Hi, we need a robot arm for the heavy end: a six-axis, floor-mounted machine that carries 210 kg, gripper included, at 2,700 mm reach to the wrist centre. Our dealers sell cells to foundries and press shops that lift castings, turn them over and set them down, three shifts a day, about one move every six seconds. Reckon on 1,500 a year. It's a mid-priced machine: cost matters, but a stopped line costs the customer more.

It has to serve the full circle around itself with no dead sector. I want at least 75°/s on the three main axes and 90°/s on the wrist axes. The tool should tip 110° either way and roll 300° either way, and the wrist has to reach into openings, so no more than 380 mm across the tipping joint. Repeat within 0.1 mm. Keep the arm under 1,400 kg, which is what the dealers can lift. IP65, please; there's dust and spray. Tools bolt to an ISO 9409-1-160-6-M10 face. The foot must fit our floor pattern: eight M24 anchors on a 940 mm circle, in pairs 7.5° either side of the diagonals. It ships on two 125 mm steel H-beams, 2 m long and 830 mm apart, which get anchored. Our existing 400 V cabinet drives it, through one motor cable and one data cable.

Dealers' fitters do the service. They must be able to change any motor without stripping the arm, and set every axis back to zero on site. We're a casting and machining firm. We can't cut or grind gear teeth, and there's no big press on the assembly floor.

**Design reasoning**

## What the load asks of each axis

The payload weighs 210 × 9.81 = 2.06 kN. With shoulder, elbow and flange in line, it hangs 2.58 m from the shoulder axis and 2.93 m from the vertical one. That is 5.3 kN·m at the shoulder from the payload alone. With the arm's own weight I estimate 9.4.

Links of 350, 1,250 and 1,100 mm, the last set 55 mm down, reach 350 + 1,250 + 1,101 = 2,701 mm.

Two motor sizes cover six axes: 26 N·m and 12 N·m, both 3,000 rpm. Continuous torque is motor × ratio × 0.8 for the gearing.

| Axis | Ratio | Holding torque needed, kN·m | Available, kN·m | Speed used |
|---|---|---|---|---|
| A1 turn | 208 | none on a level floor | 4.3 | 86°/s |
| A2 shoulder | 208 | 9.4, less the counterbalance | 4.3 | 84°/s |
| A3 elbow | 209 | 2.06 × 1.33 = 2.7, plus about 1 for the arm | 4.3 | 84°/s |
| A4 roll | 171 | 2.06 × 0.23 = 0.5 | 1.6 | 100°/s |
| A5 tip | 160 | 0.5, plus the wrist's own weight | 1.5 | 110°/s |
| A6 tool | 97 | none with the load centred | 0.9 | 184°/s |

Only the shoulder falls short.

## Choices that shape the arm

| Question | Chosen | Rejected, and why |
|---|---|---|
| Shoulder torque | gas-over-oil cylinder | A steel spring with the same force curve stores 15 kJ; at 0.2 kJ/kg it weighs over 70 kg. |
| Wrist motors | behind the elbow | A motor in line with the tipping joint adds 196 mm: 332 − 49 + 196 = 479 mm, over the 380 limit. |
| Reducers | cycloidal, with built-in main bearings | Ordinary planetary gears: one arc-minute of play at 2.93 m is 0.85 mm. |
| Turning stop | trailing block | A fixed pair of stops can't allow 370°. |
| Castings beyond the shoulder | aluminium | Iron is 2.7 times as heavy, and A2 and A3 would carry it. |

## Counterbalance

The cylinder pulls a 180 mm lever on the link arm. Bore 63 and rod 36 give 2,099 mm². Upright, the line of pull passes within 1 mm of the shoulder axis, so it makes no moment. With the link level, the stroke is 202 mm and the lever arm 175 mm. The 1.8 l of nitrogen rises from 125 to 163 bar, so the moment is 16.3 × 2,099 × 0.175 = 6.0 kN·m. That leaves A2 3.4 of the 9.4 to hold. Its hardest hold is with the link leaning back 35° and the forearm level ahead, where the cylinder pulls the same way as the load: 3.7 − 5.7 × sin 35° + 3.5 = about 3.9, against 4.3. Gas 30 °C warmer pulls a tenth harder and uses up nearly all of that margin, so the charge must be worked out for a hot shop.

The rod is only pulled, so it can't buckle. Both eyes have self-aligning bearings. If the gas is lost, the A2 brake holds the arm alone. The 48 N·m brake of the other large motors would hold 48 × 208 = 10.0 kN·m, little more than the estimated 9.4, so the A2 motor has one of 70 N·m, which holds 70 × 208 = 14.6.

## Turning past the full circle

A1 runs ±185°. A lug under the deck pushes a block along a track on the base until a crash buffer meets the track's end. At full reach and speed the arm brings about 3.4 kJ; the buffer takes 60 kN × 65 mm = 3.9 kJ, and is then renewed. A drive still pushing at 11 kN·m would add 11 × 65 / 225 = 3.2 kJ, so it must be shown to cut out first, or the buffer must grow. A keeper plate stops the block from tipping.

The A1 reducer's bearings are rated for 15 kN·m of tilt and 30 at peak, against estimates of 12 at rest, 19 in a hard move with A2 at its peak of 11, and 19 + 14.6 − 11 = about 23 when the A2 brake stops the arm. The beams must be anchored: the loaded machine's 15.4 kN over a 0.48 m half-width resists only 7.4 kN·m.

## Three shafts through the forearm

Three motors drive nested shafts of 41, 25 and 15 mm. They pass 55 mm below the elbow axis, which leaves 12 mm between the outer tube and the elbow's input gear.

The innermost shaft spans about 1.04 m. Simply supported, it would whirl near 1,700 rpm, below motor speed. A needle bearing inside the middle tube cuts the longest span to about 0.57 m and lifts that to about 5,500 on rigid supports. The middle tube gives too, so the pair's whirling speed is still to be worked out.

In the wrist, spiral mitre gears and toothed belts lead round the tipping joint. At A5's peak of 3.4 kN·m the shafts carry 3,400 / (160 × 0.8) = 27 N·m, against 30 for the gears. The side belt pulls 26.6 / 0.0306 = 870 N, against 1,100. The gears are bought; shims set their mesh.

The fork's left arm gives under load, so the right-hand bearing takes most of the tilting load: an estimated 19 kN at worst, against 25 kN static.

The elbow's sixteen M16 screws hold by friction: 16 × 98 kN × 0.15 × 0.085 m = 20 kN·m, against 11 at peak. One diamond pin only sets the angle, because the pilot already centres the joint.

## Materials and making, at 1,500 a year

| Pieces | Material | Process, and what it asks |
|---|---|---|
| Base, column, cylinder's rod eye | ductile iron | sand cast; stock on milled faces |
| Link arm, forearm, wrist body, swing housing, wrist cover, connector box, converter lid | aluminium A356 | sand cast; draft, cores, risers and chills at heavy places |
| Wrist root, motor flanges, cap | aluminium 6061-T6 | turned |
| Motor plate | aluminium 6061-T6 | laser-cut, then machined |
| Shafts, pins, trunnion, tool flange | 42CrMo4 | turned; the shafts' running seats ground |
| Bearing cartridges | steel C45 | bearing and seal seats turned in one chucking |
| Cylinder eye and head | aluminium 7075-T6 | milled from block |
| Barrel, piston | S355 tube, cast iron | turned |
| Pulleys | aluminium 7075-T6 | turned, grooves milled |
| Trailing stop, keeper | 42CrMo4, S355 | milled; laser-cut |
| Band, strips, retainers, panels | sheet steel | laser-cut, rolled where curved |
| Counterbalance hood | ABS | injection moulded, with draft |

Motors, reducers, bearings, seals, belts, accumulators and connectors are bought.

## Cables stay out of the wrist

One motor socket and one data socket sit behind the base. A hose loop inside the base's band takes up A1's turn. A second hose climbs a channel in the link arm and loops 905 mm over the elbow to the four motors there. Nothing electrical passes A4, so the rolling axes wind up no cable. Each motor's resolver reports to a converter board in a gasketed box on the column.

## Assembly and service

1. Base on its beams, A1 reducer, stop and keeper.
2. Column and A1 motor; link arm with its reducer, then the A2 motor.
3. Forearm and wrist, built as one unit and screwed to the link arm.
4. Counterbalance, pins and hood.
5. Cables, band and covers; then oil, gas and zeroing.

The lever pin slides in by hand, and three screws hold its head. The rear pin is an interference fit that would need roughly 130 kN to press, so it is chilled and slid in. Each axis has a sprung pin that a probe presses into a notch at zero.

Large motors come out with their input gears; A2 and A3 are drained first, and the arm is slung with its link upright, where the cylinder makes no moment, because the brake goes with the motor. Only a motor marked 70 N·m may go back on A2: those of A1 and A3 fit there too, but their brakes are weaker. The A4 and A6 motors need the A5 motor out first, because their belts are reached through its bore. Before any wrist motor comes out, the load is set down and the tool rested on a stand, since these brakes leave with their motors too.

## Check against the brief

| Target | Verdict |
|---|---|
| 2,700 mm reach | met, 2,701 |
| 210 kg | not shown: with the load at the flange A2 has 0.4 of 4.3 kN·m left, on estimated arm weights and cool gas; less further ahead, see below; load test to come |
| Full circle | met, 370° |
| 75 and 90°/s | met, 84 and 100 at the slowest |
| Tip 110°, roll 300° | met, 125° and 350° |
| 380 mm across the joint | met, 332 over cover and gauge cap |
| 1,400 kg | open: design mass 1,267, but 1,362 lifted with its beams, only 38 under; to be weighed, and lifted without them if over |
| Tool face, anchors, beams | sizes met: six M10 on 160 mm; eight M24 on 940 mm, 7.5° off the diagonals; beams 125 mm, 2 m long, 830 mm apart. Bending of their flanges at the four M20 bolts is to be worked out |
| 400 V, two cables | two cables met; that the cabinet can feed three motors at 14 A (36 peak), three at 7 A (16 peak) and the A2 brake's 1.5 A is to be confirmed |
| 0.1 mm, IP65, three-shift duty | to be tested, once mean motor torque and reducer life at a move every six seconds are worked out |
| Motor change, zeroing on site | provided for; to be tried by a fitter |
| Mid price | not costed; needs prices for the bought drives |

Weak spots, none of them settled yet:
- Leaning back, A2 has about 0.4 kN·m left, so a full load centred more than about 190 mm ahead of the flange overloads it in that pose. A3 has about 0.6 left, which allows some 290 mm. The buyer must say where the loads are centred; beyond these distances the axis needs a stronger motor, and A3 a stronger reducer too, since its own is rated for 4.4 kN·m.
- Without gas only the A2 brake holds the arm, and a falling arm can crush someone. With the load 290 mm ahead of the flange, the usual margin asks for 1.3 × (9,400 + 2,060 × 0.29) / 208 = 62.5 N·m; 48 would leave none, and the 70 fitted covers it. Stopping the arm from full speed is not yet covered: the torque and heat that this puts into the brake have to be worked out, and if they are too much for it, the motor needs a stronger brake than the model has. Before release the buyer must also confirm that the cabinet can feed this brake's 1.5 A, and a test must show that it holds this full load without gas.
- Peak and braking torques, up to 14.6 kN·m at A2, exceed the reducers' continuous ratings, so their makers must confirm them.
- Four screw recesses in the motor plate leave about 0.5 mm to the motor slots; that wall is dry and carries nothing, but milling may tear it, so the screws must move outward.

design.py (build123d, millimetres) builds the pieces and their assembly, and ends with product, the parts list, where each made piece names the folder of its shop programs. Its other words: bodies: what moves as one, the first standing still; joins: how the copies of a body hold; joints: a tree, each at 0 in the pose drawn; loops: pins that close a linkage; couples: gears, screws, belts and cables; followers: pushed along until they touch; springs: their two ends; order: each copy with the way it comes from, and how far; show: about six seconds of the product at work; stands: false if it is held, hung or bolted down; mounted: what a wall, door or bench holds; pushed: stays until it is moved on; yearly: how many are made in a year; spec: the ratings, loads, sizes and flows of such a product; drives: what moves each axis; tools: tool points with their payload; harnesses: wires and cables with their ends, holds and runs, cut to length. Part 1 of 5:

FILE: design.py
"""Six-axis heavy-payload robot arm: 210 kg at 2700 mm reach, bolted to two steel beams."""

import functools
import math
from bisect import bisect
from collections import namedtuple
from itertools import accumulate

from build123d import *


# Each link is drawn in its own frame: x forward, y to the robot's left, z up.
ORIGIN, FORE, AFT, LEFT, RIGHT, UP, DOWN = (0, 0, 0), (1, 0, 0), (-1, 0, 0), (0, 1, 0), (0, -1, 0), (0, 0, 1), (0, 0, -1)

# ---------------------------------------------------------------- axes and pose
A2_X, A2_Z, LINK_LENGTH, FOREARM_LENGTH, FOREARM_Z, FLANGE_X = 350, 750, 1250, 1100, -55, 230
Q1, Q2, Q3, Q4, Q5 = -4.7, -16.2, 16, 20, 31  # from the link arm upright and the forearm square to it
BEAM_LENGTH, BEAM_SIZE, BEAM_FLANGE, BEAM_WEB, BEAM_Y = 2000, 125, 9.53, 6.35, 415

# ---------------------------------------------------------------- machined features
# Seat: a milled floor at `at`, open toward `way`, d across (with `length` and corner r if it isn't round), `depth` deep; `inner` is open already.
Seat = namedtuple("Seat", "name at way d depth inner length r along solid lead", defaults=(0, None, None, None, False, False))
LEAD_IN, LEAD_ANGLE = 0.8, 30  # chamfer at the mouth of a seat with `lead`
# Holes: mouths at `spots`, open toward `way`; kind is "drill", "tap", "ream" or "flat".
Holes = namedtuple("Holes", "name spots way d depth kind pitch", defaults=("drill", None))
# Groove: a ring between `bore` and d that a disc cutter, coming from `way`, takes out from `at` down; it enters from the bore, or from `outside`.
Groove = namedtuple("Groove", "name at way bore d width outside", defaults=(False,))
COARSE = {3: 0.5, 4: 0.7, 5: 0.8, 6: 1, 8: 1.25, 10: 1.5, 12: 1.75, 16: 2, 20: 2.5, 24: 3}
STOCK = 3  # machining allowance on castings
POINT = 118  # drill point


def facing(at, way, along=None):
    """The plane through `at` that looks toward `way`; its x is the link's x, or y if it looks along x."""
    way = Vector(way).normalized()
    x = Vector(along or (LEFT if abs(way.X) > 0.8 else FORE))
    return Plane(at, x_dir=x - way * x.dot(way), z_dir=way)


def spots(at, way, points, along=None):
    return [tuple(facing(at, way, along).from_local_coords(p)) for p in points]


def polar(r, angle):
    return r * math.cos(math.radians(angle)), r * math.sin(math.radians(angle))


def ring(at, way, d, count, start=None):
    start = 180 / count if start is None else start
    return spots(at, way, [polar(d / 2, start + 360 * k / count) for k in range(count)])


def corners(u, v):
    return [(u, v), (-u, v), (-u, -v), (u, -v)]


def moved(point, way, by):
    return tuple(Vector(point) + Vector(way).normalized() * by)


def pitched(angle):
    """The direction in the arm's plane that is raised from forward by this angle."""
    x, z = polar(1, angle)
    return x, 0, z


def tangent(angle):
    return *polar(1, angle + 90), 0


def pitch_of(holes):
    return holes.pitch or COARSE[holes.d]


def tap_drill(holes):
    """Diameter and depth of the hole under a thread."""
    return round(holes.d - pitch_of(holes) + 0.01, 1), holes.depth + 3 * pitch_of(holes)


# ---------------------------------------------------------------- base
FOOT_R, FOOT_FLAT, FOOT_PAD, BOLT_SEAT_Z, BOLT_R, BOLT_SPREAD = 500, 442, 6, 42, 470, 7.5
FOOT_ANGLES, PIN_ANGLES, PIN_R, RECESS_Z = (45, 135, 225, 315), (5,), 480, BOLT_SEAT_Z + 2
BAND_R, BAND_Z0, BAND_Z1, BAND_LEAN, BAND_T = 436, 101, 325, 15, 0.76
LINER_T, LINER_PLAY, LINER_SLANT = 10, 0.15, (3, 215)  # the liner passes under the A1 gauge pin
BASE_TOP, BASE_FLOOR = 353, 38  # the floor carries the tilting moment from the hub to the feet
BASE_PROFILE = [(0, 243), (183, 243, 15), (192, FOOT_PAD), (FOOT_R, FOOT_PAD), (FOOT_R - 1, 41, 8), (446, 99, 6), (BAND_R - LINER_T, 99), (BAND_R - LINER_T - 7, 125, 3),
                (407, 125, 3), (406, 92, 15), (427, 70, 15), (427, BASE_FLOOR, 15), (218, BASE_FLOOR, 22), (208, BASE_TOP + STOCK), (0, BASE_TOP + STOCK)]
NECK_WIDTH = 190
BOX_AT, BOX_WAY = (-487, 0, 118), pitched(180 - BAND_LEAN)
# A1 turns more than once round, so its stop trails: a lug under the deck pushes a block along a track on the hub, until a buffer meets the track's end
# With 210 kg at full reach and 86 degrees a second, the arm brings 3.4 kJ: a crash buffer takes that at 60 kN, and is then renewed.
# The keeper holds the block's long foot down; with band and keeper off, the block comes out under the deck.
A1_RANGE, OVERRUN, TRACK_R, TRACK_WIDTH, TRACK_Z, SHELF_R, STOP_TOP, A1_BUFFER = 185, 2, 225, 38, 279, 266, 360, (30, 100)
TRACK, DOG, A1_LUG, KEEPER = (TRACK_R - TRACK_WIDTH / 2, TRACK_R + TRACK_WIDTH / 2), (208, 232), (213, 230), (233, SHELF_R)  # inner and outer radius
A1_LUG_HALF, DOG_HALF, STOP_HALF, KEEPER_HALF, SHELF_HALF = 11, 6, 17, 42, 75  # degrees
KEEPER_Z, KEEPER_T, KEEPER_SCREWS, STOP_PLAY, A1_LUG_Z = 315, 9.53, [polar(255, a) for a in range(-39, 40, 13)], 0.3, 330
A1_BUFFER_ARC = 2 * math.degrees(math.asin((A1_BUFFER[1] + 0.1) / 2 / TRACK_R))
STOP_TRAVEL = A1_RANGE + OVERRUN + A1_LUG_HALF + DOG_HALF - 180
TRACK_HALF = STOP_TRAVEL + STOP_HALF + A1_BUFFER_ARC
DRAIN_ANGLE, DRAIN_R, DRAIN_Z = 150, 150, 255  # A1's oil leaves through the hub

# ---------------------------------------------------------------- rotating column
DECK_R, DECK_Z, DECK_TOP, PLINTH_TOP, A1_FACE, MOTOR_WALL = 452, 329, 348, 420, 400, 30
DECK_PROFILE = [(0, A1_FACE - 6), (166, A1_FACE - 6), (172, 405), (352, 405, 14), (362, DECK_Z), (DECK_R, DECK_Z), (DECK_R - 1, DECK_TOP, 7), (386, DECK_TOP, 10),
                (372, PLINTH_TOP, 10), (180, PLINTH_TOP, 5), (174, A1_FACE + MOTOR_WALL), (0, A1_FACE + MOTOR_WALL)]
DRUM_R, DRUM_Y, COLLAR_R, COLLAR_Y = 253, 40, 245, -40
# side outline of the tower, and where each point lies on its flat left cheek
TOWER = [((372, 338), (235, 338)), ((392, 420), (285, 425)), ((455, 500), (380, 520)),
         *[((A2_X + polar(DRUM_R, a)[0], A2_Z + polar(DRUM_R, a)[1]), (A2_X + polar(r, a)[0], A2_Z + polar(r, a)[1])) for a, r in ((-42, 198), (-20, 192), (5, 190), (30, 190), (55, 190), (80, 194), (102, 204), (122, 218))],
         ((120, 878), (135, 856)), ((0, 796), (8, 778)), ((-150, 724), (-146, 708)), ((-330, 678), (-330, 666))]
TOWER_TAIL = [(-382, 485), (-296, 485), (-296, 338)]
CHEEK_Y, CHEEK_SLOPE = 282, 0.085
TOWER_LAYERS = [(0, 0), (0.25, 0), (0.5, 0.03), (0.7, 0.14), (0.85, 0.36), (0.95, 0.68), (1, 1)]  # share of the width, share of the way to the cheek's outline
TOWER_INNER_Y, A1_BAY_D = 118, 320
MOUTH = [(528, 750), (480, 872), (365, 928), (250, 885), (170, 770), (136, 640), (185, 592), (320, 578), (465, 625)]
TAIL_ROOM = [(-420, 505), (-280, 505), (-280, 421), (335, 421), (366, 440), (412, 501), (330, 501), (170, 560), (102, 660), (102, 825), (0, 762), (-150, 692), (-420, 628)]
COLUMN_WALL = 14
DRUM_ROOM = [(0, MOTOR_WALL), (205, MOTOR_WALL, 8), (234, 60, 20), (232, 150, 50), (176, 222), (0, 222)]
CHEEK_RIBS, RIB_BOSS_Z, TAIL_PAD_X, DECK_HOLE_R = (-78, 62), 648, -292, 437
PIVOT_X, PIVOT_Z, BALANCE_Y, POST_Y, POST_T, POST_BOSS_Y = -385, 645, -240, -375, 48, -292
POST = [(-95, 338), (-190, 440, 60), (-345, 716, 25), (-415, 716, 25), (-470, 480, 30), (-190, 338)]
POST_WEB, YOKE_TOP = [(-116, 340), (-200, 456), (-240, 456), (-158, 340)], 462
POST_SHELF = [(-204, -380), (-340, -380), (-385, -330, 30), (-362, -50), (-204, -250)]
# under the hood the deck thickens to a yoke, which takes the counterbalance's pull from the post to hub and tower
YOKE_PROFILE, YOKE_PLAN = [(154, 410), (370, 410), (366, YOKE_TOP, 12), (158, YOKE_TOP, 8)], [(-20, -100), (-50, -400), (-400, -400), (-400, 128), (-20, 128)]
HOSE_EXIT, SLEEVE_D, A1_WINDOW = (268, DRUM_Y, 462), 68, (-112, 90, 625)

# ---------------------------------------------------------------- link arm
LINK_PARTING, HUB_R, HUB_Y, HEAD_R, A3_FACE, LINK_WALL = -174, 211, -47, 134, -168, 20
LINK_ROWS = [(-60, -150, 196, -445, 60, 6, 2.5), (110, -128, 233, -445, 60, 6, 2.5), (300, -62, 238, -442, 60, 6, 2.5), (600, -84, 190, -425, 60, 6, 2.6),
             (1000, -112, 139, -398, 60, 6, 2.8), (1250, -136, 136, -385, 60, 6, 3.2), (1400, -140, 140, -380, 60, 6, 3.2)]
RIB_FACE = [(-88, -28), (-122, 240), (-146, 520), (-161, 830), (-165, 1100), (-165, 1395)]  # y, z
STRIP_LOW, STRIP_HIGH, STRIP_WIDTH, STRIP_T, CHANNEL, CHANNEL_DEPTH = (78, -424, 305), (16, -384, 990), 104, 1.9, 72, 74
UPPER_SCOOP = [(-252, 1395), (-268, 1240), (-296, 1110), (-340, 1035), (-386, 1005)]
LOWER_SCOOP = [(-428, 290), (-362, 225), (-305, 115), (-255, 25), (-192, -25)]
HUB_ROOM = [(-158, -10), (-188, -8), (-242, 37), (-289, 122), (-335, 212), (-335, 252), (-158, 252)]  # y, z
HEAD_ROOM = [(-184, 930), (-184, 1215), (-255, 1215), (-278, 1100), (-325, 1018), (-365, 992), (-365, 930)]
LEVER_PIN, LEVER_R, LEVER_GAP, LEVER_Y = (-178, -25), 42, 46, -297
RIB_POCKETS = [
    [(68, 945), (122, 940), (128, 880), (80, 888)], [(84, 862), (131, 858), (146, 756), (100, 759)], [(103, 740), (149, 738), (171, 590), (110, 593)],
    [(110, 575), (174, 572), (200, 430), (88, 434)], [(84, 414), (204, 411), (216, 250), (212, 112), (180, 150), (78, 340)],
    [(-88, 948), (-40, 948), (-45, 890), (-84, 892)], [(-82, 872), (-44, 871), (-44, 754), (-74, 754)], [(-73, 735), (-42, 735), (-31, 598), (-62, 598)],
    [(-60, 580), (-26, 582), (22, 412), (-40, 392)], [(-38, 372), (34, 394), (42, 315), (0, 238), (-50, 236)],
    [(-16, 965), (40, 965), (62, 846), (-26, 846)], [(-25, 827), (67, 825), (90, 650), (80, 488), (20, 482), (-19, 650)],
    [(22, 464), (78, 469), (64, 405), (46, 405)], [(62, 318), (125, 205), (18, 232)]]
GAUGE_PEG, A3_STOP, A2_STOP_ANGLE = (104, -104, 972), (68, -93, 1075), 192  # the A2 stop lies behind the hub
A2_RANGE, A2_BUFFER_R, LUG_OFFSET = (-56, 90), 234, 22  # a cast lug stands this far from each buffer's middle, and backs it
A2_BUFFER_ANGLES = (A2_STOP_ANGLE - A2_RANGE[0] + 12, A2_STOP_ANGLE - A2_RANGE[1] - 12)  # all buffers are met 2 to 3 degrees past the software limits
A3_BUFFER_ANGLES, A3_BUFFER_R, A3_BUFFER_Y = (18.5, 60), 188, -138  # they face the link's peg near its root

# ---------------------------------------------------------------- forearm and wrist
ARM_REAR, PLATE_T, ARM_FRONT, ROOT_FRONT, ARM_R, MOTOR_PITCH = -172, 19.05, 560, 698, 115, 168
ARM_ROWS = [(ARM_REAR - STOCK, -88, 88, -328, 208, 11, 11), (0, -78, 104, -282, 136, 4, 5), (150, -74, 115, -236, 92, 2.5, 3), (300, -96, 119, -198, 68, 2.1, 2.2),
            (450, -113, 117, -177, 62, 2.05, 2.05), (ARM_FRONT + STOCK, -ARM_R, ARM_R, FOREARM_Z - ARM_R, FOREARM_Z + ARM_R, 2.05, 2.05)]
ARM_FLATS = (-327, 206)  # flats on the rear edges, on which the casting stands while its plug seats are milled
ARM_ROOM_ROWS = [(ARM_REAR - 30, -58, 48, -300, 180, 6, 6), (-105, -46, 70, -284, 162, 6, 6), (10, -44, 82, -260, 116, 4.5, 4.5), (135, -44, 92, -224, 78, 3, 3),
                 (290, -80, 103, -185, 54, 2.1, 2.2), (450, -99, 102, -163, 48, 2.05, 2.05), (530, -90, 90, -146, 35, 2.05, 2.05), (ARM_FRONT + 30, -88, 88, -143, 33, 2.05, 2.05)]
ELBOW_R, ELBOW_Y, A3_MOTOR_Y, VALVE_BOSSES = 153, -108, 70, [(-15, 104, -168), (60, 104, -168), (285, 109, -130)]
WRIST_FACE, WRIST_FLANGE_T, FORK_RIGHT, FORK_LEFT, COVER_Y, CAP_Y = -350, 12, -57, 135, -104, 165
WRIST_ROWS = [(-344, -76, 76, -76, 76, 2.1, 2.1), (-300, -78, 82, -78, 78, 2.2, 2.2), (-240, -96, 124, -84, 84, 3.4, 3.4), (-140, -100, 163, -88, 88, 4.5, 4.5),
              (-20, -100, 175, -97, 97, 7, 7)]
COVER_R, COVER_TAIL_R, COVER_TAIL_X, COVER_DEPTH = 86, 63, -262, 49
FORK_PROFILE = [(0, 60), (96, 60), (103, 120, 60), (101, 177, 12), (0, 177)]  # end of the left arm, about A5
PIVOT_PROFILE = [(0, COVER_Y + 1), (COVER_R + 2, COVER_Y + 1), (98, -82, 30), (96, FORK_RIGHT + STOCK - 0.5), (0, FORK_RIGHT + STOCK - 0.5)]  # end of the right arm
CROSS_X = {"A5": -191.5, "A6": -271.5}
SWING_RIGHT, SWING_FACE, NOSE_FACE, NOSE_R, NOSE_PAD_Y, NOSE_PAD_Z = FORK_RIGHT + 1, 108, 146, 100, 101.5, 106
SWING_PROFILE = [(0, SWING_RIGHT - STOCK), (79, SWING_RIGHT - STOCK, 4), (108, -8, 90), (120, 42, 90), (119, SWING_FACE + STOCK), (0, SWING_FACE + STOCK)]
NOSE_PROFILE = [(0, 20), (62, 20), (84, 98), (NOSE_R, 120, 8), (NOSE_R, NOSE_FACE + STOCK), (0, NOSE_FACE + STOCK)]
A5_RANGE, A5_BUFFER_AT = 125, (162, 117)  # a buffer's seat, along the nose at the end of its swing and beside it
# Mastering: with the axis at its zero, the probe presses a gauge's sprung pin into a notch in the next link. The pin reaches so far from the gauge's seat
PIN_REACH, PIN_D, PIN_GAP, NOTCH_D, NOTCH_DEPTH = {"Short": 35.5, "Medium": 43, "Long": 70}, 4, 2, 6, 0.2
A1_GAUGE_R, A1_GAUGE_ANGLE, A2_GAUGE_ANGLE, A2_GAUGE_Y, A4_GAUGE_ANGLE, A5_GAUGE_R, ZERO_POST_LENGTH = 396, 114, 128, -26, -36, 123, 100

# ---------------------------------------------------------------- bought drives
# A reducer's origin is the middle of its carrier's face, and its body lies below.
Reducer = namedtuple("Reducer", "flange_d flange_z flange_t circle count screw body_d length carrier_d carrier_circle carrier_count carrier_screw input_d ratio")
REDUCERS = {"Main": Reducer(396, 22, 25, 372, 24, 12, 346, 130, 306, 280, 24, 12, 45, 209),
            "A3": Reducer(304, 40, 20, 280, 20, 10, 256, 108, 216, 170, 16, 16, 45, 209),
            "A4": Reducer(230, 37, 15, 213, 20, 8, 190, 120, 198, 178, 24, 8, 58, 171),
            "A5": Reducer(238, 15, 12, 219, 20, 8, 196, 70, 180, 148, 20, 10, 30, 161),
            "A6": Reducer(200, 31, 18, 181, 24, 8, 162, 74, 156, 126, 12, 10, 40, 97)}
MAIN, RED3, RED4, RED5, RED6 = REDUCERS.values()
# A motor's origin is the middle of its flange face (IEC 60072 FF215 and FF165), and its shaft points down.
Motor = namedtuple("Motor", "square length cap pilot circle screw flange_t shaft shaft_length key sockets")
LARGE = Motor(190, 195, 38, 180, 215, 12, 15, 32, 58, 10, {"power": ((112, -22, 160), RIGHT), "resolver": ((112, -22, 200), RIGHT)})
SMALL = Motor(155, 165, 26, 130, 165, 10, 14, 24, 50, 8, {"power": ((94, 18, 92), DOWN), "resolver": ((94, -22, 150), DOWN)})
CLEARANCE = {3: 3.4, 4: 4.5, 5: 5.5, 6: 6.6, 8: 9, 10: 11, 12: 13.5, 16: 17.5}
PILOT_PLAY, WIDE_PILOT_PLAY = 0.04, 0.14  # comes off spigots up to 100 across, and off larger ones
BEARING_GRIP, RING_GRIP, HUB_GRIP, BUSH_GRIP = 0.012, 0.02, 0.035, 0.04  # interference: shaft k6, housing N7 or N6, shrunk hub, wrapped bush or pressed tube
SLIDE_PLAY = 0.01  # comes off a shaft (h6) where a hub or a floating bearing slides on
DIAMOND_LAND, DIAMOND_FLANK = 0.2, 30  # of a diamond pin: the width of its lands, in diameters, and the angle of its flanks
DIAMOND_GRIP = {6: 0.023, 8: 0.028, 16: 0.034}  # interference of its seat (s6), which keeps it from turning
CARRIER_THREAD, CARRIER_RECESS = {8: 22, 10: 22, 12: 22, 16: 28}, 10
CASE_THREAD = {8: 21, 10: 28, 12: 33}  # depth of the threads for the reducers' screws, which go over two diameters into the castings
SEAL_D, SEAL_W, A4_SEAL_D, A4_PINION = 62, 8, 72, (66, -110, -94)
SCREW_SEAL = (8.2, 12, 1)  # DIN 7603: the head of an input gear's screw stands in the oil, and is tightened on this ring to 15 N m
ADAPTER_D, ADAPTER_T, ADAPTER_CIRCLE, ADAPTER_SEAT, OIL_R = 246, 50, 130, 33, 107  # motor flange on the carriers of A1 and A2

# ---------------------------------------------------------------- wrist drive train
# Its gear rooms run in oil, and lip seals and O-rings keep that from the belts.
Bearing = namedtuple("Bearing", "bore between d width proud", defaults=(0,))  # `proud`: the inner ring stands out so far on each side
BEARINGS = {"3205": Bearing(25, 34, 52, 20.6), "6002": Bearing(15, 20.4, 32, 9), "6005": Bearing(25, 32, 47, 12), "6202": Bearing(15, 21.4, 35, 11),
            "6812": Bearing(60, 69, 78, 10), "6902": Bearing(15, 19.2, 28, 7), "16014": Bearing(70, 90, 110, 13),
            "22207": Bearing(35, 54, 72, 28), "GE40": Bearing(40, 50, 62, 22, 3)}
WRIST_SEALS = {15: (21, 5), 28: (42, 6), 30: (42, 6), 80: (110, 7)}  # shaft: outside, width
BEVEL_MODULE, BEVEL_TEETH, BEVEL_SPIRAL, BEVEL_BACKLASH = 2.5, 25, 35, 0.1  # ground spiral mitre gears, for 3000 rpm and 10 m/s
BEVEL_FRONT_Z, BEVEL_HUB_Z, BEVEL_KEY_Z, BEVEL_SCREW_Z = 23, 46.5, 40.5, 41.5  # heights count from the bevels' apex
BEARING_Z, SHIM_T = {25: 50, 15: 56}, 0.5  # by the gear's bore; the shim between gear and bearing is chosen for the contact pattern
COLLAR_D, COLLAR_Z = 30, BEARING_Z[25] + BEARINGS["3205"].width
BELT_PITCH, BELT_WIDTH, BELT_BACK, BELT_LAND, BELT_TOOTH, BELT_TOOTH_R = 8, 20, 1.55, 0.69, 3.38, 2.55  # HTD 8M; back and land count from the pitch line
GROOVE_DEPTH, GROOVE_R, GROOVE_FLANK, GROOVE_TIP_R = 3.6, 2.63, 7, 1  # HTD 8M
REAR_TEETH, SIDE_TEETH, PULLEY_LENGTH, PULLEY_FLANGE_T, FLANGE_RISE, FLANGE_FLARE = 28, 24, 26, 1.8, 4, 0.6  # a belt has 22.4 between the flared flanges of its two pulleys
KEY_W, KEY_DEPTH, PULLEY_KEY_Z = 5, {15: 3, 25: 2.5, 41: 2.5}, 12  # by the shaft: DIN 6885, and shallower in the sizes that are made as tubes
KEY_LENGTH, BEVEL_KEY, SOCKET_KEY, SOCKET_DEPTH = 20, {25: 18, 15: 28}, 40, 46  # at A5's peak they bear 63, 73, 67 and 47 MPa
SHAFT_D = {"A4": 41, "A5": 15, "A6": 25}
SHAFT_BORE = {"A4": 31.75, "A5": 0, "A6": 17.4}
APEX_X = {axis: FOREARM_LENGTH + x for axis, x in CROSS_X.items()}
# The A6 shaft is pressed into its quill at mid-length, where a needle bearing steadies the A5 shaft inside it.
QUILL_X, QUILL_D, QUILL_LAND, QUILL_SOCKET, QUILL_DEPTH, A6_TUBE_D, NEEDLE_D, NEEDLE_W = 350, 28.575, 28, 23, 25, 25.4, 21, 16
REAR_BELT_X, BELT_TAKE_UP = {"A4": -142, "A6": -170}, 2  # the outer wrist motors slide this far each way, to take their belts and to tension them
SHAFT_ENDS = {"A4": (-129.5, 668), "A5": (-217, FOREARM_LENGTH - 144), "A6": (REAR_BELT_X["A6"], QUILL_X + QUILL_DEPTH - 0.5)}
SHAFT_KEYS = {"A4": [(-116, KEY_LENGTH), (650, KEY_LENGTH)], "A5": [(-195, SOCKET_KEY), (APEX_X["A5"] - BEVEL_KEY_Z, BEVEL_KEY[15])], "A6": [(REAR_BELT_X["A6"] + PULLEY_LENGTH / 2, KEY_LENGTH)]}
BRIDGE_X, STRUT_X, STRUT_Y = -110, (-262, -244), (-21, 24)
CARTRIDGE_D, CARTRIDGE_NOSE, CARTRIDGE_Z, CARTRIDGE_RING_Z, CARTRIDGE_NECK, CARTRIDGE_TOP = 76, 44.5, 47, 65, 50, 77
RETAINER_Z, RETAINER_T, RETAINER_SIZE, RETAINER_CIRCLE, GEAR_ROOM = 74, 3.04, 80, 93, 72
SIDE_BELT_Z = {"A6": 78, "A5": 108}
# A toothed idler, as large as the pulleys, runs inside each side belt, which is never bent backward. Its eccentric takes up 0.3 to 2.3 mm of the belt's length.
ROLLERS, ROLLER_HUB, ROLLER_THROW, ROLLER_SEAT, ROLLER_Z = {"A6": (-70, -10), "A5": (-115, -9.5)}, 32, 5, 19.5, (6, 28)
ROLLER_POST = SIDE_BELT_Z["A5"] - SIDE_BELT_Z["A6"]
STUBS = {"Hollow stub": (SIDE_BELT_Z["A6"], PULLEY_LENGTH + 2.6, 16), "A5 cross shaft": (SIDE_BELT_Z["A5"], PULLEY_LENGTH + 2.6, 0), "A6 input shaft": (121, 29, 0)}  # shoulder, length beyond it, bore
COVER_BEARINGS = {"Pivot shaft": (0, SIDE_BELT_Z["A5"] + PULLEY_LENGTH + 1), "A5 cross shaft": (CROSS_X["A5"], sum(STUBS["A5 cross shaft"]))}  # x, height
PIVOT_SHAFT, PIVOT_FLAT_LENGTH = (-95, COVER_BEARINGS["Pivot shaft"][1] + BEARINGS["6202"].width), 29.5
TRUNNION_D, TRUNNION_Z, TRUNNION_FLANGE_D, TRUNNION_FLANGE_Z = 80, 34, 104, 71
# The fork's left arm gives, so the bearing on the trunnion takes most of the swing housing's tilting moment. The A6 input gear goes in and out over it
FORK_BEARING, FORK_BEARING_FLOAT, FORK_BEARING_RELIEF, GEAR_WAY = BEARINGS["16014"], 0.7, 100, 42
BEVEL_SPACER = 10  # behind that gear: it sets the cartridge forward, clear of the bearing's seat
NOSE_CARTRIDGE_X, NOSE_RETAINER_X = CARTRIDGE_Z + BEVEL_SPACER, RETAINER_Z + BEVEL_SPACER
# Pulley 15 and the A4 motor pulley are shrunk on. The latter covers its motor's whole shaft, and an end screw draws it against the shoulder.
Pulley = namedtuple("Pulley", "teeth bore hub length shrunk", defaults=(0, 0, False))
MOTOR_SHOULDER, END_WASHER = 4, (8.4, 32, 4)
PULLEYS = {"Pulley 25": Pulley(SIDE_TEETH, 25), "Pulley 15": Pulley(SIDE_TEETH, 15, shrunk=True), "A4 pulley": Pulley(REAR_TEETH, 41, 60 + BEARING_GRIP, 17),
           "A6 pulley": Pulley(REAR_TEETH, 25), "A6 motor pulley": Pulley(REAR_TEETH, SMALL.shaft),
           "A4 motor pulley": Pulley(REAR_TEETH, SMALL.shaft - HUB_GRIP, 46, REAR_BELT_X["A4"] - ARM_REAR + PLATE_T - MOTOR_SHOULDER, True)}
BELT_ROOM, COVER_FLOOR, COVER_SEAT = 86, -137, -126
# ISO 9409-1-160-6-M10
TOOL_D, TOOL_T, TOOL_CIRCLE, TOOL_RECESS, TOOL_GROOVE = 200, 35, 160, 100, (5, 4, 94.5)  # groove round the rim: start, width, root
FACE_RING, FACE_RING_SEAT = (60, 3), (66, 2.3)  # an O-ring closes the bores of the A3 and A6 carriers, inside their screws

# ---------------------------------------------------------------- counterbalance, along x from its pivot; under the hood
# Oil on the rod's side of the piston pulls the lever back. With the link upright the accumulators hold 1.8 l of nitrogen at 125 bar; the 202 mm stroke
# raises it to 163 bar (182 in a fast move), which takes 6.0 of the 9.4 kN m that weight and payload ask of A2 at full reach.
PEAK_BAR, PEAK_PULL = 182, 38000
BORE, BARREL_D, ROD_D, BARREL_X, HEAD_X, TIE = 63, 76, 36, (40, 338), (330, 385), 35
BARREL_RING_X, ROD_BUSH_X = BARREL_X[1] - 3.6, HEAD_X[1] - 10
BARREL_LEAD, BARREL_LEAD_ANGLE = 1.5, 20  # the O-ring goes over this lead-in (ISO 3601-2) into its groove
EYE_HALF, EYE_FRONT, REAR_PIN_D, LEVER_PIN_D, TIE_LENGTH = 48, 46, 50, 42, 375
# Both eyes align themselves, so that the rod is only pulled. The front one swings far, on a sealed spherical roller bearing (L10 over 100 000 h at a 6 s cycle);
# the rear one little, on a sealed spherical plain bearing (33 MPa). Each bearing is held between a shoulder and a circlip.
PIVOT_BEARING, LEVER_BEARING, SPACER_D, SPACER_PLAY = BEARINGS["GE40"], BEARINGS["22207"], 44, 0.5
BORE_GROOVES, SHAFT_GROOVE = {62: (65, 2.15), 72: (75, 2.65)}, (37.5, 1.85)  # diameter and width: DIN 472, and DIN 471 for 40
LEVER_FACE, LEVER_BORE_END, LEVER_HEAD_D, LEVER_HEAD_T, FORK_FLOOR = LEVER_Y + 2, -190, 68, 6, 52
LEVER_SCREWS = [polar(27.5, a) for a in (-35, 25, 85)]  # on the side of the cheek that is never pulled
ROD_LENGTH, ROD_THREAD, PISTON_LENGTH, ROD_EYE_R, ROD_EYE_NECK, ROD_EYE_W = 383, 28, 50, 48, 85, 42  # the piston has 42 mm left at the A2 limit, 13 degrees: more than the buffer can give
ACCUMULATOR_AT, HOOD_TOP, HOOD_WALL, HOOD_X, HOOD_BOTTOM, HOOD_HALF = (54, 86), 150, 3, (-118, 418), -105, 131
HOOD_SCREWS = [(358, 27), (358, -27), (28, 0)]

# ---------------------------------------------------------------- cable guides, covers and boxes
Clamp = namedtuple("Clamp", "bore height pitch")
WIDE, LOOP, NARROW = Clamp(57, 42, 88), Clamp(54, 39, 88), Clamp(44, 32, 72)
CLAMP_FOOT = 8
DECK_CLAMP, DECK_CLAMP_WAY = (191, -180, PLINTH_TOP), (-0.5, -0.87, 0)
ARM_CLAMP, ARM_CLAMP_WAY, TOP_CLAMP, TOP_CLAMP_WAY = (262, -104, 62), tangent(42), (160, 42, 94), (-0.8, 0.6, 0)
TRUMPET_HALF, TRUMPET_FLARE = 32, 5  # the holder at the elbow grips at its waist only
BASE_CLAMP_ANGLE, COLUMN_CLAMP_ANGLE, LOOP_R = 218, 192, 296
BASE_CLAMP, COLUMN_CLAMP = (*polar(LOOP_R, BASE_CLAMP_ANGLE), BASE_FLOOR), (*polar(LOOP_R - 10, COLUMN_CLAMP_ANGLE), 405)
HATCH, HATCH_D = (413, 114, FOREARM_Z), 80
SADDLE_U, SADDLE_T, SADDLE_SEAT, SLEEVE_LENGTH = 305, 25.4, 7, 70
BOX_SIZE, BOX_DEPTH, BOX_FLOOR, BOX_WINDOW, LID_T = (165, 380), 135, 8, 90, 3.04
BOX_SCREWS, LID_SCREWS = corners(52, 70), [*corners(74, 181), (74, 0), (-74, 0)]
POWER_SOCKET, DATA_SOCKET = (0, 0), (0, 115)
POWER_CUTOUT, POWER_SCREWS, DATA_SCREWS = (35, 112), corners(16, 65), corners(14, 14)  # heavy-duty housing, size 24 B
TAIL_AT, TAIL_WAY, TAIL_COVER, TAIL_T = (-353, 213, 576), pitched(164.4), (184, 190), 3.04
TAIL_SCREWS, BOARD_SIZE, BOARD_SCREWS, BOARD_LIFT = corners(45, 87), (136, 136), corners(62, 62), 12
CASE_HEIGHT, CASE_WALL, CASE_ROOM, GASKET_W, GASKET_T, GASKET_SQUEEZE = 33, 6, 150, 5, 2, 0.4  # the converter's lid
BOARD_T, BOARD_SOCKETS, SOCKET_THREAD = 1.6, [*[(x, y) for x in (14, -18) for y in (-32, 0, 32)], (46, 0)], 16  # J1 to J7
SHOULDER_STRIP, SHOULDER_STRIP_Y = (-20, 64), (-34, 36)
BAND_SCREWS, BAND_SCREW_Z = (5, 80, 150, 210, 290), 113
GAUGE_T, BUFFER_D, BUFFER_H, A5_BUFFER = 4.76, 40, 40, (35, 15)
PLATE_EARTH, LINK_EARTH, RING_T = (0, -155, 0), (-190, 0, -3 - CHANNEL), 1  # earth screws, each on a ring terminal
BAR_AT, BAR_SIZE, BAR_WAYS, BAR_PITCH, BAR_SCREWS = (0, -150, BOX_FLOOR), (100, 12, 10), 8, 9, [(43, 0), (-43, 0)]  # earth bar in the connector box
OUTLET_AT, OUTLET_SIZE, OUTLET_LID, OUTLET_SCREWS = (TOWER_TAIL[1][0], 276, 435), (58, 96, 78), 10, [(20, 39), (-20, -39)]  # under the tail, for a dress pack's terminals

# ================================================================ sketches and features
def outline(points, plane=Plane.XY, radius=0):
    """A polygon; a point's third number, or `radius`, rounds its corner."""
    with BuildSketch(plane) as sketch:
        area = sum(a[0] * b[1] - b[0] * a[1] for a, b in zip(points, [*points[1:], points[0]]))
        Polygon(*[p[:2] for p in (points if area > 0 else points[::-1])], align=None)
        for p in points:
            if r := p[2] if len(p) > 2 else radius:
                fillet(sketch.vertices().sort_by_distance((*p[:2], 0))[0], r)
    return sketch.sketch


def side(y):
    """The plane of a side view (x, z) at y; it looks to the robot's right."""
    return Plane.XZ.offset(-y)


def spin(profile, at=(0, 0, 0), way=UP, mode=Mode.ADD, seam=None):
    """Revolves a half section (radius, height) about the line through `at`."""
    plane = facing(at, way, seam)
    revolve(outline(profile, Plane(at, x_dir=plane.x_dir, z_dir=-plane.y_dir)), Axis(at, way), mode=mode)


def sleeve(bore, d, z0, z1, edge=0):
    """Half section of a plain ring or pin with chamfered edges."""
    a, b = bore / 2, d / 2
    if not edge:
        return [(a, z0), (b, z0), (b, z1), (a, z1)]
    inside = [(a + edge, z1), (a, z1 - edge), (a, z0 + edge), (a + edge, z0)] if bore else [(0, z1), (0, z0)]
    return [(b - edge, z0), (b, z0 + edge), (b, z1 - edge), (b - edge, z1), *inside]


def sector(profile, middle, half):
    """Revolves a half section about z, so many degrees to each side of `middle`."""
    revolve(outline(profile, Plane.XZ.rotated((0, 0, middle - half))), Axis.Z, 2 * half)


def track_outline(radii, half, z, corner, skew=0):
    """A stretch of a ring about A1; `skew` turns its ends from the radius."""
    with BuildSketch(Plane.XY.offset(z)) as sketch:
        Circle(radii[1])
        Circle(radii[0], mode=Mode.SUBTRACT)
        ends = [tuple(Vector(polar(TRACK_R, s * half)) + Vector(polar(r, s * (half + skew))))[:2] for s in (1, -1) for r in (-40, 100)[::s]]
        add(outline([*ends[:2], (2 * TRACK_R, ends[1][1]), (2 * TRACK_R, ends[2][1]), *ends[2:]]), mode=Mode.INTERSECT)
        fillet(sketch.vertices().filter_by(lambda v: abs(v.Y) > 1), corner)
    return sketch.sketch


def seat_tool(seat, stock=0):
    """What a seat takes away; with stock, what the casting leaves open of it."""
    plane = facing(seat.at, seat.way, seat.along).offset(stock)
    with BuildPart() as tool:
        with BuildSketch(plane):
            if not seat.length:
                Circle(seat.d / 2 - stock)
            elif seat.r:
                RectangleRounded(seat.length - 2 * stock, seat.d - 2 * stock, seat.r - stock)
            else:
                SlotOverall(seat.length - 2 * stock, seat.d - 2 * stock)
        extrude(amount=seat.depth)
        if seat.lead and not stock:
            low = seat.depth - 2 * LEAD_IN / math.tan(math.radians(LEAD_ANGLE))
            spin([(0, low), (seat.d / 2 - LEAD_IN, low), (seat.d / 2 + LEAD_IN, seat.depth), (0, seat.depth)], seat.at, seat.way)
    return tool.part


def hole_tool(holes):
    r, cone = holes.d / 2, 1 / math.tan(math.radians(POINT / 2))
    profile = [(0, 0.5), (r, 0.5), (r, -holes.depth)]
    if holes.kind == "tap":
        d, depth = tap_drill(holes)
        profile += [(d / 2, -holes.depth), (d / 2, -depth), (0, -depth - cone * d / 2)]
    else:
        profile += [(0, -holes.depth - (0 if holes.kind == "flat" else cone * r))]
    with BuildPart() as tool:
        spin(profile)
    return tool.part


def machine(features):
    """Cuts seats, grooves and hole patterns from the piece that is being built."""
    for feature in features:
        if isinstance(feature, Seat):
            add(seat_tool(feature), mode=Mode.SUBTRACT)
        elif isinstance(feature, Groove):
            spin(sleeve(feature.bore, feature.d, -feature.width, 0), feature.at, feature.way, Mode.SUBTRACT)
        else:
            tool = hole_tool(feature)
            with Locations(*[facing(p, feature.way) for p in feature.spots]):
                add(tool, mode=Mode.SUBTRACT)


def cross_section(x, y0, y1, z0, z1, above, below, mid):
    """A full, rounded outline across X, widest at height mid, with draft both ways from there."""
    y, half, edges = (y0 + y1) / 2, (y1 - y0) / 2, []
    for high, power in ((z1 - mid, above), (z0 - mid, below)):
        lean = min(0.035 * abs(high), 0.6 * half)
        turns = [k * math.pi / 400 for k in range(401)]
        rise = [abs(math.sin(t)) ** (2 / power) if 0 < k < 400 else 0 for k, t in enumerate(turns)]
        fine = [Vector(x, y + (half - lean * r) * math.copysign(abs(math.cos(t)) ** (2 / power), math.cos(t)), mid + high * r) for t, r in zip(turns, rise)]
        run = [0, *accumulate((b - a).length for a, b in zip(fine, fine[1:]))]
        places = [(bisect(run, s := run[-1] * k / 12) - 1, s) for k in range(1, 12)]
        points = [fine[0], *(fine[i] + (fine[i + 1] - fine[i]) * ((s - run[i]) / (run[i + 1] - run[i])) for i, s in places), fine[-1]]
        ways = [Vector(0, -lean, way * high).normalized() * (run[-1] / 12) for way in (1, -1)]
        edges.append(Edge.make_spline(points, ways, parameters=list(range(13)), scale=False))
    return Wire(edges)


def flowing(rows, at=Plane.XY, count=14):
    """A smooth solid along X through rows (x, y0, y1, z0, z1, fullness above, fullness below, widest height)."""
    steps = [b[0] - a[0] for a, b in zip(rows, rows[1:])]
    rates = [[(v - u) / h for u, v in zip(a, b)] for a, b, h in zip(rows, rows[1:], steps)]
    slopes = [rates[0], *([2 * p * q / (p + q) if p * q > 0 else 0 for p, q in zip(a, b)] for a, b in zip(rates, rates[1:])), rates[-1]]
    wires = []
    for i in range(count):
        s, k = i * sum(steps) / (count - 1), 0
        while k < len(steps) - 1 and s > steps[k]:
            s, k = s - steps[k], k + 1
        t, h = s / steps[k], steps[k]
        row = [(1 + 2 * t) * (1 - t) ** 2 * a + t * (1 - t) ** 2 * h * p + t * t * (3 - 2 * t) * b + t * t * (t - 1) * h * q for a, b, p, q in zip(rows[k], rows[k + 1], slopes[k], slopes[k + 1])]
        wires.append(at * cross_section(*row))
    return Solid.make_loft(wires)


def curved(runs, plane):
    """A closed outline of runs: two points make a line, more a spline; straight lines join the runs."""
    with BuildSketch(plane) as sketch:
        with BuildLine():
            for run, following in zip(runs, [*runs[1:], runs[0]]):
                if len(run) > 1:
                    Spline(*run) if len(run) > 2 else Line(*run)
                if run[-1] != following[0]:
                    Line(run[-1], following[0])
        make_face()
    return sketch.sketch


# ================================================================ outer bodies and rooms of the castings
POST_WAY = pitched(90 - BAND_LEAN)
ZERO_POST = moved((-A1_GAUGE_R, 0, DECK_TOP - 1 - PIN_REACH["Short"] - PIN_GAP), POST_WAY, -ZERO_POST_LENGTH), POST_WAY


@functools.cache
def base_body():
    with BuildPart() as base:
        spin(BASE_PROFILE, seam=AFT)
        for s in (1, -1):  # flats on both sides
            extrude(outline([(s * (FOOT_FLAT + 3), -5), (s * FOOT_FLAT, 110), (s * 520, 110), (s * 520, -5)], Plane.YZ), 300, both=True, mode=Mode.SUBTRACT)
        with BuildSketch(Plane.XY.offset(FOOT_PAD)) as pads:  # four feet
            with Locations(*[Rot(0, 0, a) * Pos(450, 0) for a in FOOT_ANGLES]):
                RectangleRounded(130, 200, 20)
            Circle(FOOT_R - 1, mode=Mode.INTERSECT)
        extrude(pads.sketch, -FOOT_PAD - STOCK, taper=5)
        with BuildSketch(Plane.XY.offset(RECESS_Z)) as recesses:  # recessed bolt seats
            for a in FOOT_ANGLES:
                add(outline([polar(520, a - 11.5), (*polar(449, a - 11), 22), (*polar(449, a + 11), 22), polar(520, a + 11.5)]))
            with Locations(*[Rot(0, 0, a) * Pos(PIN_R + 25, 0) for a in PIN_ANGLES]):
                SlotOverall(124, 70)
        extrude(recesses.sketch, 57, taper=-1.5, mode=Mode.SUBTRACT)
        top, low = (facing(BOX_AT, BOX_WAY, UP).from_local_coords((u, 0, STOCK)) for u in (88, -80))
        neck = [(-415, 15), (-396, top.Z, 8), (top.X, top.Z, 5), (low.X, low.Z), (low.X + 20, 15)]  # cable neck behind
        extrude(outline(neck, side(0)), NECK_WIDTH / 2, both=True)
        spin([(0, -16), (14, -16), (11, 0), (0, 0)], *ZERO_POST)
        sector([(200, TRACK_Z - 44), (SHELF_R, TRACK_Z - 14, 12), (SHELF_R, KEEPER_Z + STOCK), (200, KEEPER_Z + STOCK)], 0, SHELF_HALF)  # shelf for the A1 stop's track
    return base.part


def cheek_y(x):
    return CHEEK_Y - CHEEK_SLOPE * x

def tower_layer(width, inward):
    place = lambda x, z: Vector(x, DRUM_Y + width * (cheek_y(x) - DRUM_Y), z)
    top = [place(a[0] + inward * (b[0] - a[0]), a[1] + inward * (b[1] - a[1])) for a, b in TOWER]
    rest = [top[-1], *[place(*p) for p in TOWER_TAIL], top[0]]
    run = [0, *accumulate(math.dist(a[0], b[0]) for a, b in zip(TOWER, TOWER[1:]))]
    return Wire([Edge.make_spline(top, parameters=run), *[Edge.make_line(a, b) for a, b in zip(rest, rest[1:])]])


def yoke():
    with BuildPart() as pad:
        spin(YOKE_PROFILE, seam=FORE)
        extrude(outline(YOKE_PLAN, Plane.XY.offset(A1_FACE)), 80, taper=4, mode=Mode.INTERSECT)
    return pad.part


@functools.cache
def column_body():
    cheek = Plane((0, CHEEK_Y - 2, 0), x_dir=(-1, CHEEK_SLOPE, 0), z_dir=(CHEEK_SLOPE, 1, 0))
    with BuildPart() as column:
        add(Solid.make_loft([tower_layer(*layer) for layer in TOWER_LAYERS]))
        # bay for the A1 motor and the counterbalance
        extrude(outline([(-450, 0), (150, 0), (118, TOWER_INNER_Y, 45), (-450, TOWER_INNER_Y)], Plane.XY.offset(320)), 700, mode=Mode.SUBTRACT)
        spin(sleeve(0, A1_BAY_D, 320, 1020), mode=Mode.SUBTRACT, seam=RIGHT)
        spin([(0, COLLAR_Y), (COLLAR_R, COLLAR_Y, 4), (COLLAR_R, 130), (0, 130)], (A2_X, 0, A2_Z), LEFT, seam=DOWN)
        spin([(0, 2), (54, 2, 20), (76, 200, 45), (0, 235)], (-318, 190, 632), pitched(13), seam=DOWN)  # hump on the tail
        for x in CHEEK_RIBS:  # pads for the fork-lift pockets
            extrude(outline([(-x - 38, 400), (-x + 38, 400), (-x + 28, 675, 27), (-x - 28, 675, 27)], cheek), 11, taper=30)
        extrude(outline([(252, 400), (292, 400), (292, 492), (372, 492), (326, 655, 15), (252, 640, 45)], cheek), 9, taper=30)
        for x, z, top in (*[(x, RIB_BOSS_Z, 14) for x in CHEEK_RIBS], (TAIL_PAD_X, 620, 12)):  # round bosses on the pads
            spin([(0, 4), (20, 4), (16, top, 1.5), (0, top)], cheek.from_local_coords((-x, z)), cheek.z_dir)
        spin([(0, -30), (22, -30), (19, 0, 3), (0, 0)], (TAIL_PAD_X, 268, 696))  # boss on the tail
        extrude(outline(POST, side(POST_Y)), POST_T)
        spin(sleeve(0, 88, POST_Y - 10, POST_BOSS_Y), (PIVOT_X, 0, PIVOT_Z), LEFT)
        extrude(outline(POST_WEB, side(POST_Y + 130)), 135)  # web from the post to the plinth
        extrude(outline(POST_SHELF, Plane.XY.offset(YOKE_TOP - 2)), -47)  # shelf from the post to the yoke
        extrude(outline([(215, 930), (280, 1008, 8), (335, 1012, 8), (345, 960)], side(DRUM_Y - 6)), 68)  # lug of the A2 gauge
        for angle, s in zip(A2_BUFFER_ANGLES, (1, -1)):  # lugs behind the buffers
            lug = [(216, s * LUG_OFFSET), (239, s * LUG_OFFSET), (227, s * 80), (202, s * 80)]
            extrude(outline(lug, facing((A2_X, COLLAR_Y + 2, A2_Z), RIGHT, pitched(angle)), 4), BUFFER_H)
        spin(sleeve(0, 736, 300, 412), mode=Mode.SUBTRACT, seam=AFT)
        spin(DECK_PROFILE, seam=AFT)
        add(yoke())
        bay = facing((*polar(A1_GAUGE_R, A1_GAUGE_ANGLE), DECK_TOP - 1), UP, tangent(A1_GAUGE_ANGLE))
        extrude(outline(corners(32, 27), bay, 12), PLINTH_TOP - DECK_TOP + 2, taper=-4, mode=Mode.SUBTRACT)  # bay of the A1 gauge
        sector(sleeve(2 * A1_LUG[0], 2 * A1_LUG[1], A1_LUG_Z, 408), 180, A1_LUG_HALF)  # lug of the A1 stop
    return column.part


@functools.cache
def column_room():
    with BuildPart() as room:
        w = COLUMN_WALL
        extrude(outline(TAIL_ROOM, side(330), 12), 330)
        plan = [(-430, TOWER_INNER_Y + w), (130, TOWER_INNER_Y + w, 50), (150, DRUM_Y + w, 12), (420, DRUM_Y + w), (420, 190, 40), (290, cheek_y(290) - w - 8, 60), (-200, cheek_y(-200) - w), (-430, 284)]
        extrude(outline(plan), 900, mode=Mode.INTERSECT)
        spin(sleeve(0, A1_BAY_D + 2 * w, 320, 1020), mode=Mode.SUBTRACT, seam=RIGHT)
        spin(DRUM_ROOM, (A2_X, 0, A2_Z), LEFT, seam=UP)
        extrude(outline([(120, 735), (120, 838), (225, 915), (275, 870), (190, 735)], side(240), 15), 90)
        with BuildSketch(side(100)):
            with BuildLine():
                Spline(*MOUTH, periodic=True)
            make_face()
        extrude(amount=-220)
        # cable ways: up from the base, to the A2 motor, to the A1 motor, out to the hose
        extrude(outline([(-265, 140), (-135, 140), (-60, 200), (-60, 255), (-215, 255)], Plane.XY.offset(385), 30), 60)
        extrude(outline([(195, 150), (285, 150), (285, 228), (195, 228)], Plane.XY.offset(470), 25), 150)
        spin(sleeve(0, 96, 0, 90), A1_WINDOW, LEFT)
        spin(sleeve(0, SLEEVE_D, -25, 50), HOSE_EXIT, LEFT)
    return room.part


LINK_PLANE = Plane((0, 0, 0), x_dir=UP, z_dir=LEFT)
STRIP_ALONG = Vector(STRIP_HIGH) - Vector(STRIP_LOW)
STRIP_PLANE = Plane((Vector(STRIP_LOW) + Vector(STRIP_HIGH)) / 2, x_dir=STRIP_ALONG, z_dir=(0, -STRIP_ALONG.Z, STRIP_ALONG.Y))


@functools.cache
def link_body():
    with BuildPart() as link:
        add(flowing([(*row, LINK_PARTING) for row in LINK_ROWS], LINK_PLANE, 16))
        extrude(curved([RIB_FACE, UPPER_SCOOP, LOWER_SCOOP], Plane.YZ), 300, both=True, mode=Mode.INTERSECT)
        # round head about A3
        head = [(HEAD_R - 4, -300), (HEAD_R - 1, LINK_PARTING), (HEAD_R - 2, -150), (260, -150), (260, -300)]
        revolve(outline(head, Plane((0, 0, LINK_LENGTH), x_dir=AFT, z_dir=DOWN)), Axis((0, 0, LINK_LENGTH), LEFT), 180, mode=Mode.SUBTRACT)
        spin([(0, -182), (HUB_R, -182, 7), (HUB_R - 3, HUB_Y + STOCK), (0, HUB_Y + STOCK)], way=LEFT, seam=DOWN)
        x, z = LEVER_PIN
        extrude(outline([(x - LEVER_R - 34, z - LEVER_R, LEVER_R), (-70, z - LEVER_R, 20), (-20, 60), (-60, 215)], side(LINK_PARTING)), LINK_PARTING - LEVER_Y)  # counterbalance lever
        spin([(0, -80), (23, -80), (20, 0, 4), (0, 0)], GAUGE_PEG, LEFT)
        spin([(0, -90), (34, -90), (34, -73), (27.5, -66, 6), (26, 0, 5), (0, 0)], A3_STOP, LEFT)
        extrude(outline([(190, -26), (244, -18, 6), (244, 18, 6), (190, 26)], facing((0, -140, 0), LEFT, pitched(A2_STOP_ANGLE))), 88, taper=1.5)  # A2 stop
        extrude(outline([(195, -24), (243, -8, 5), (243, 8, 5), (195, 24)], facing((0, -150, 0), LEFT, pitched(-34))), 50, taper=1.5)  # horn on the hub's rim
        with BuildSketch(Plane(STRIP_PLANE.origin, x_dir=STRIP_PLANE.z_dir, z_dir=STRIP_PLANE.x_dir)):  # cable channel
            SlotOverall(2 * CHANNEL_DEPTH, CHANNEL)
        extrude(amount=520, both=True, mode=Mode.SUBTRACT)
        for u in (-280, -165):  # bosses for a dress pack
            for v in (72, -72):
                spin([(0, -40), (19, -40), (15, 4, 3), (0, 4)], STRIP_PLANE.from_local_coords((u, v)), RIGHT)
    return link.part


@functools.cache
def link_room():
    """The pockets between the ribs, and the hollows behind hub and head."""
    w = LINK_WALL
    with BuildPart() as room:
        for pocket in RIB_POCKETS:
            extrude(outline(pocket, side(-80), 9), 330, taper=1.1)
        extrude(outline([(-170, -10), (-345, 250), (-450, 350), (-450, -10)], Plane.YZ), 300, both=True, mode=Mode.SUBTRACT)
        for hollow in (HUB_ROOM, HEAD_ROOM):
            extrude(outline(hollow, Plane.YZ, 12), 300, both=True)
        add(flowing([(z, x0 + w - 4, x1 - w + 4, y0 + w + 6, y1 + 200, a, b, LINK_PARTING + 4) for z, x0, x1, y0, y1, a, b in LINK_ROWS], LINK_PLANE, 16), mode=Mode.INTERSECT)
        spin(sleeve(0, 240, -400, -100), (0, 0, LINK_LENGTH), LEFT, Mode.SUBTRACT, seam=UP)
        spin([(0, -142), (160, -142, 6), (166, -120), (0, -120)], way=LEFT, seam=DOWN)
        extrude(outline([(-156, -48), (-85, -55), (-85, 105), (-125, 95), (-158, 30)], side(-125), 14), 62)  # root of the lever
        extrude(outline([(-97, -46), (-76, -46), (-42, 62), (-140, 62)], side(-126), 12), 146)
        with BuildSketch(Plane(STRIP_PLANE.origin, x_dir=STRIP_PLANE.z_dir, z_dir=STRIP_PLANE.x_dir)):  # wall of the cable channel
            add(outline([(20, 56), (2 - CHANNEL - w, 49, 45), (2 - CHANNEL - w, -49, 45), (20, -56)]))
        extrude(amount=600, both=True, mode=Mode.SUBTRACT)
    return room.part


@functools.cache
def forearm_body():
    with BuildPart() as arm:
        add(flowing([(*row, FOREARM_Z) for row in ARM_ROWS]))
        for z, keep in zip(ARM_FLATS, (Keep.TOP, Keep.BOTTOM)):
            split(bisect_by=Plane.XY.offset(z), keep=keep)
        spin([(0, ELBOW_Y - STOCK), (ELBOW_R, ELBOW_Y - STOCK), (ELBOW_R + 1, -52), (ELBOW_R + 7, -46, 4), (ELBOW_R + 6, -20, 20), (138, 40, 30), (134, A3_MOTOR_Y + STOCK), (0, A3_MOTOR_Y + STOCK)], way=LEFT, seam=DOWN)
        extrude(outline([(30, -225), (62, -318, 14), (135, -305, 20), (225, -170)], side(-30)), 38)  # lug of the A3 gauge
        block = [(140, -36), (214, -100, 20), (212, -160, 3), (163, -160, 3), (162, ELBOW_Y + 2), (140, ELBOW_Y + 2)]
        start, end = A3_BUFFER_ANGLES
        revolve(outline(block, Plane(ORIGIN, x_dir=pitched(start), z_dir=pitched(start + 90))), Axis(ORIGIN, RIGHT), end - start)  # block between the buffers
        extrude(outline([(-20, -30), (-84, -30), (-86, 20, 30), (-141, 40, 5), (-140, ARM_CLAMP[2] + STOCK), (-20, ARM_CLAMP[2] + STOCK)], Plane.YZ.offset(ARM_CLAMP[0])), 53, both=True)  # bracket of the hose clamp
        extrude(outline([(112, -8), (285, -8), (285, 58), (190, 90), (112, 90)], Plane.XY.offset(TOP_CLAMP[2] + STOCK), 20), -110, taper=-9)  # pad for supplementary loads
        extrude(outline(corners(112, 108), facing((0, A3_MOTOR_Y + STOCK + 1, 0), LEFT), 34), 70, taper=-3, mode=Mode.SUBTRACT)  # bay of the A3 motor
        spin([(0, -40), (62, -40), (58, STOCK), (0, STOCK)], HATCH, LEFT)
        for at in VALVE_BOSSES:
            spin([(0, -30), (19, -30), (15, 0, 2), (0, 0)], at, LEFT)
    return arm.part


@functools.cache
def forearm_room():
    with BuildPart() as room:
        add(flowing([(*row, FOREARM_Z + 3) for row in ARM_ROOM_ROWS], count=20))
        extrude(outline(corners(13, 52), Plane((BRIDGE_X + 11, 0, FOREARM_Z), x_dir=FORE, z_dir=RIGHT), 6), 80, both=True, mode=Mode.SUBTRACT)  # bridge for the shaft bearing
        spin(sleeve(0, 112, -26, 10), HATCH, LEFT, Mode.SUBTRACT)
        extrude(outline(corners(122, 118), facing((0, 47, 0), LEFT), 44), 70, mode=Mode.SUBTRACT)  # floor of the motor's bay
    return room.part


def cover_outline(y, inset=0):
    with BuildSketch(side(y)) as sketch:
        big, small = COVER_R - inset, COVER_TAIL_R - inset
        angle = 90 + math.degrees(math.asin((big - small) / -COVER_TAIL_X))
        (ax, az), (bx, bz) = polar(big, angle), polar(small, angle)
        with BuildLine():
            ThreePointArc((ax, -az), (big, 0), (ax, az))
            Line((ax, az), (COVER_TAIL_X + bx, bz))
            ThreePointArc((COVER_TAIL_X + bx, bz), (COVER_TAIL_X - small, 0), (COVER_TAIL_X + bx, -bz))
            Line((COVER_TAIL_X + bx, -bz), (ax, -az))
        make_face()
    return sketch.sketch


@functools.cache
def wrist_body():
    with BuildPart() as wrist:
        add(flowing([(*row, 0) for row in WRIST_ROWS]))
        loft([cover_outline(-52, -2), cover_outline(COVER_Y - STOCK)])
        spin(FORK_PROFILE, way=LEFT, seam=AFT)
        for at in WRIST_SCREWS:  # flutes for the screws behind the belt housing
            if at[1] < -40:
                spin([(0, 0), (8.5, 0), (8.5, 50, 6), (0, 50)], at, FORE, Mode.SUBTRACT)
        spin(sleeve(0, 200, -STOCK, WRIST_FLANGE_T + 2), (WRIST_FACE, 0, 0), FORE, seam=UP)
        # gap of the fork, and room for the nose at both ends of its swing
        extrude(outline([(150, FORK_RIGHT + STOCK), (-109, FORK_RIGHT + STOCK, 12), (-130, 20, 40), (-130, FORK_LEFT - STOCK, 12), (150, FORK_LEFT - STOCK)]), 150, both=True, mode=Mode.SUBTRACT)
        for s in (1, -1):
            way = pitched(s * (A5_RANGE + 1))
            spin([(0, 62), (77, 62), (87, 97), (NOSE_R + 9, 117), (NOSE_R + 9, 260), (0, 260)], way=way, mode=Mode.SUBTRACT, seam=LEFT)
            pad = [(98, s * 80), (121, s * (NOSE_PAD_Z + 7)), (150, s * (NOSE_PAD_Z + 7)), (200, s * 80)]
            extrude(outline(pad, Plane(ORIGIN, x_dir=way, z_dir=RIGHT)), 40, both=True, mode=Mode.SUBTRACT)
        spin(PIVOT_PROFILE, way=LEFT, seam=AFT)
    return wrist.part


@functools.cache
def swing_body():
    with BuildPart() as swing:
        spin(NOSE_PROFILE, way=FORE, seam=LEFT)
        for way in (UP, DOWN):  # pads for tool hoses
            extrude(outline([(100, 62), (NOSE_FACE - 1, 62), (NOSE_FACE - 2, NOSE_PAD_Z, 2), (122, NOSE_PAD_Z, 4), (100, 74)], Plane(ORIGIN, x_dir=FORE, z_dir=(0, -way[2], 0))), 37, both=True)
        extrude(outline([(100, 62), (NOSE_FACE - 1, 62), (NOSE_FACE - 1, NOSE_PAD_Y + STOCK), (100, NOSE_PAD_Y + STOCK)]), 22, both=True)  # pad of the A6 gauge
        extrude(outline([(112, -62), (NOSE_FACE - 1, -62), (NOSE_FACE - 2, -103.5, 2), (122, -103.5, 3), (112, -88)]), 20, both=True)  # blank pad opposite
        spin(sleeve(0, 204, -120, SWING_RIGHT + 2), way=LEFT, mode=Mode.SUBTRACT, seam=AFT)
        spin(SWING_PROFILE, way=LEFT, seam=AFT)
        ear = outline([(-114, 80), (-A5_GAUGE_R - 4, 96), (-A5_GAUGE_R - 4, SWING_FACE + STOCK - 0.5), (-114, SWING_FACE + STOCK - 0.5)])
        extrude(ear, 9, both=True, taper=2)  # ear for the A5 zero notch
    return swing.part


# ================================================================ what is machined on each housing
def case_seat(name, red, face, way, mouth):
    """Face, bore and tapped ring for the case of a reducer whose carrier face lies at `face`."""
    at = moved(face, way, -red.flange_z - red.flange_t)
    return [Seat(f"{name} case face", at, way, mouth, STOCK + 1, red.body_d - 2 * STOCK),
            Seat(f"{name} case bore H7", moved(face, way, -red.length - 3), way, red.body_d, red.length + 3 - red.flange_z - red.flange_t, lead=True),
            Holes(f"{name} case screws", ring(at, way, red.circle, red.count), way, red.screw, CASE_THREAD[red.screw], "tap")]


def motor_screws(at, way):
    return Holes("motor screws", ring(at, way, LARGE.circle, 4), way, LARGE.screw, 19, "tap")


def carrier_seat(name, face, way):
    """The wall that is screwed to a main reducer's carrier; the motor flange stands through it."""
    back, top = moved(ORIGIN, way, -1), moved(face, way, MOTOR_WALL)
    return [Seat(f"{name} carrier pilot H7", face, back, MAIN.carrier_d, 7, ADAPTER_D - 4, solid=True), Seat(f"{name} motor way", moved(top, way, 1), back, ADAPTER_D + 2, MOTOR_WALL + 1, ADAPTER_D - 4),
            Seat(f"{name} back face", moved(top, way, -1), way, MAIN.carrier_circle + 24, 2, ADAPTER_D),
            Holes(f"{name} carrier screws", ring(face, back, MAIN.carrier_circle, MAIN.carrier_count), back, CLEARANCE[12], MOTOR_WALL)]
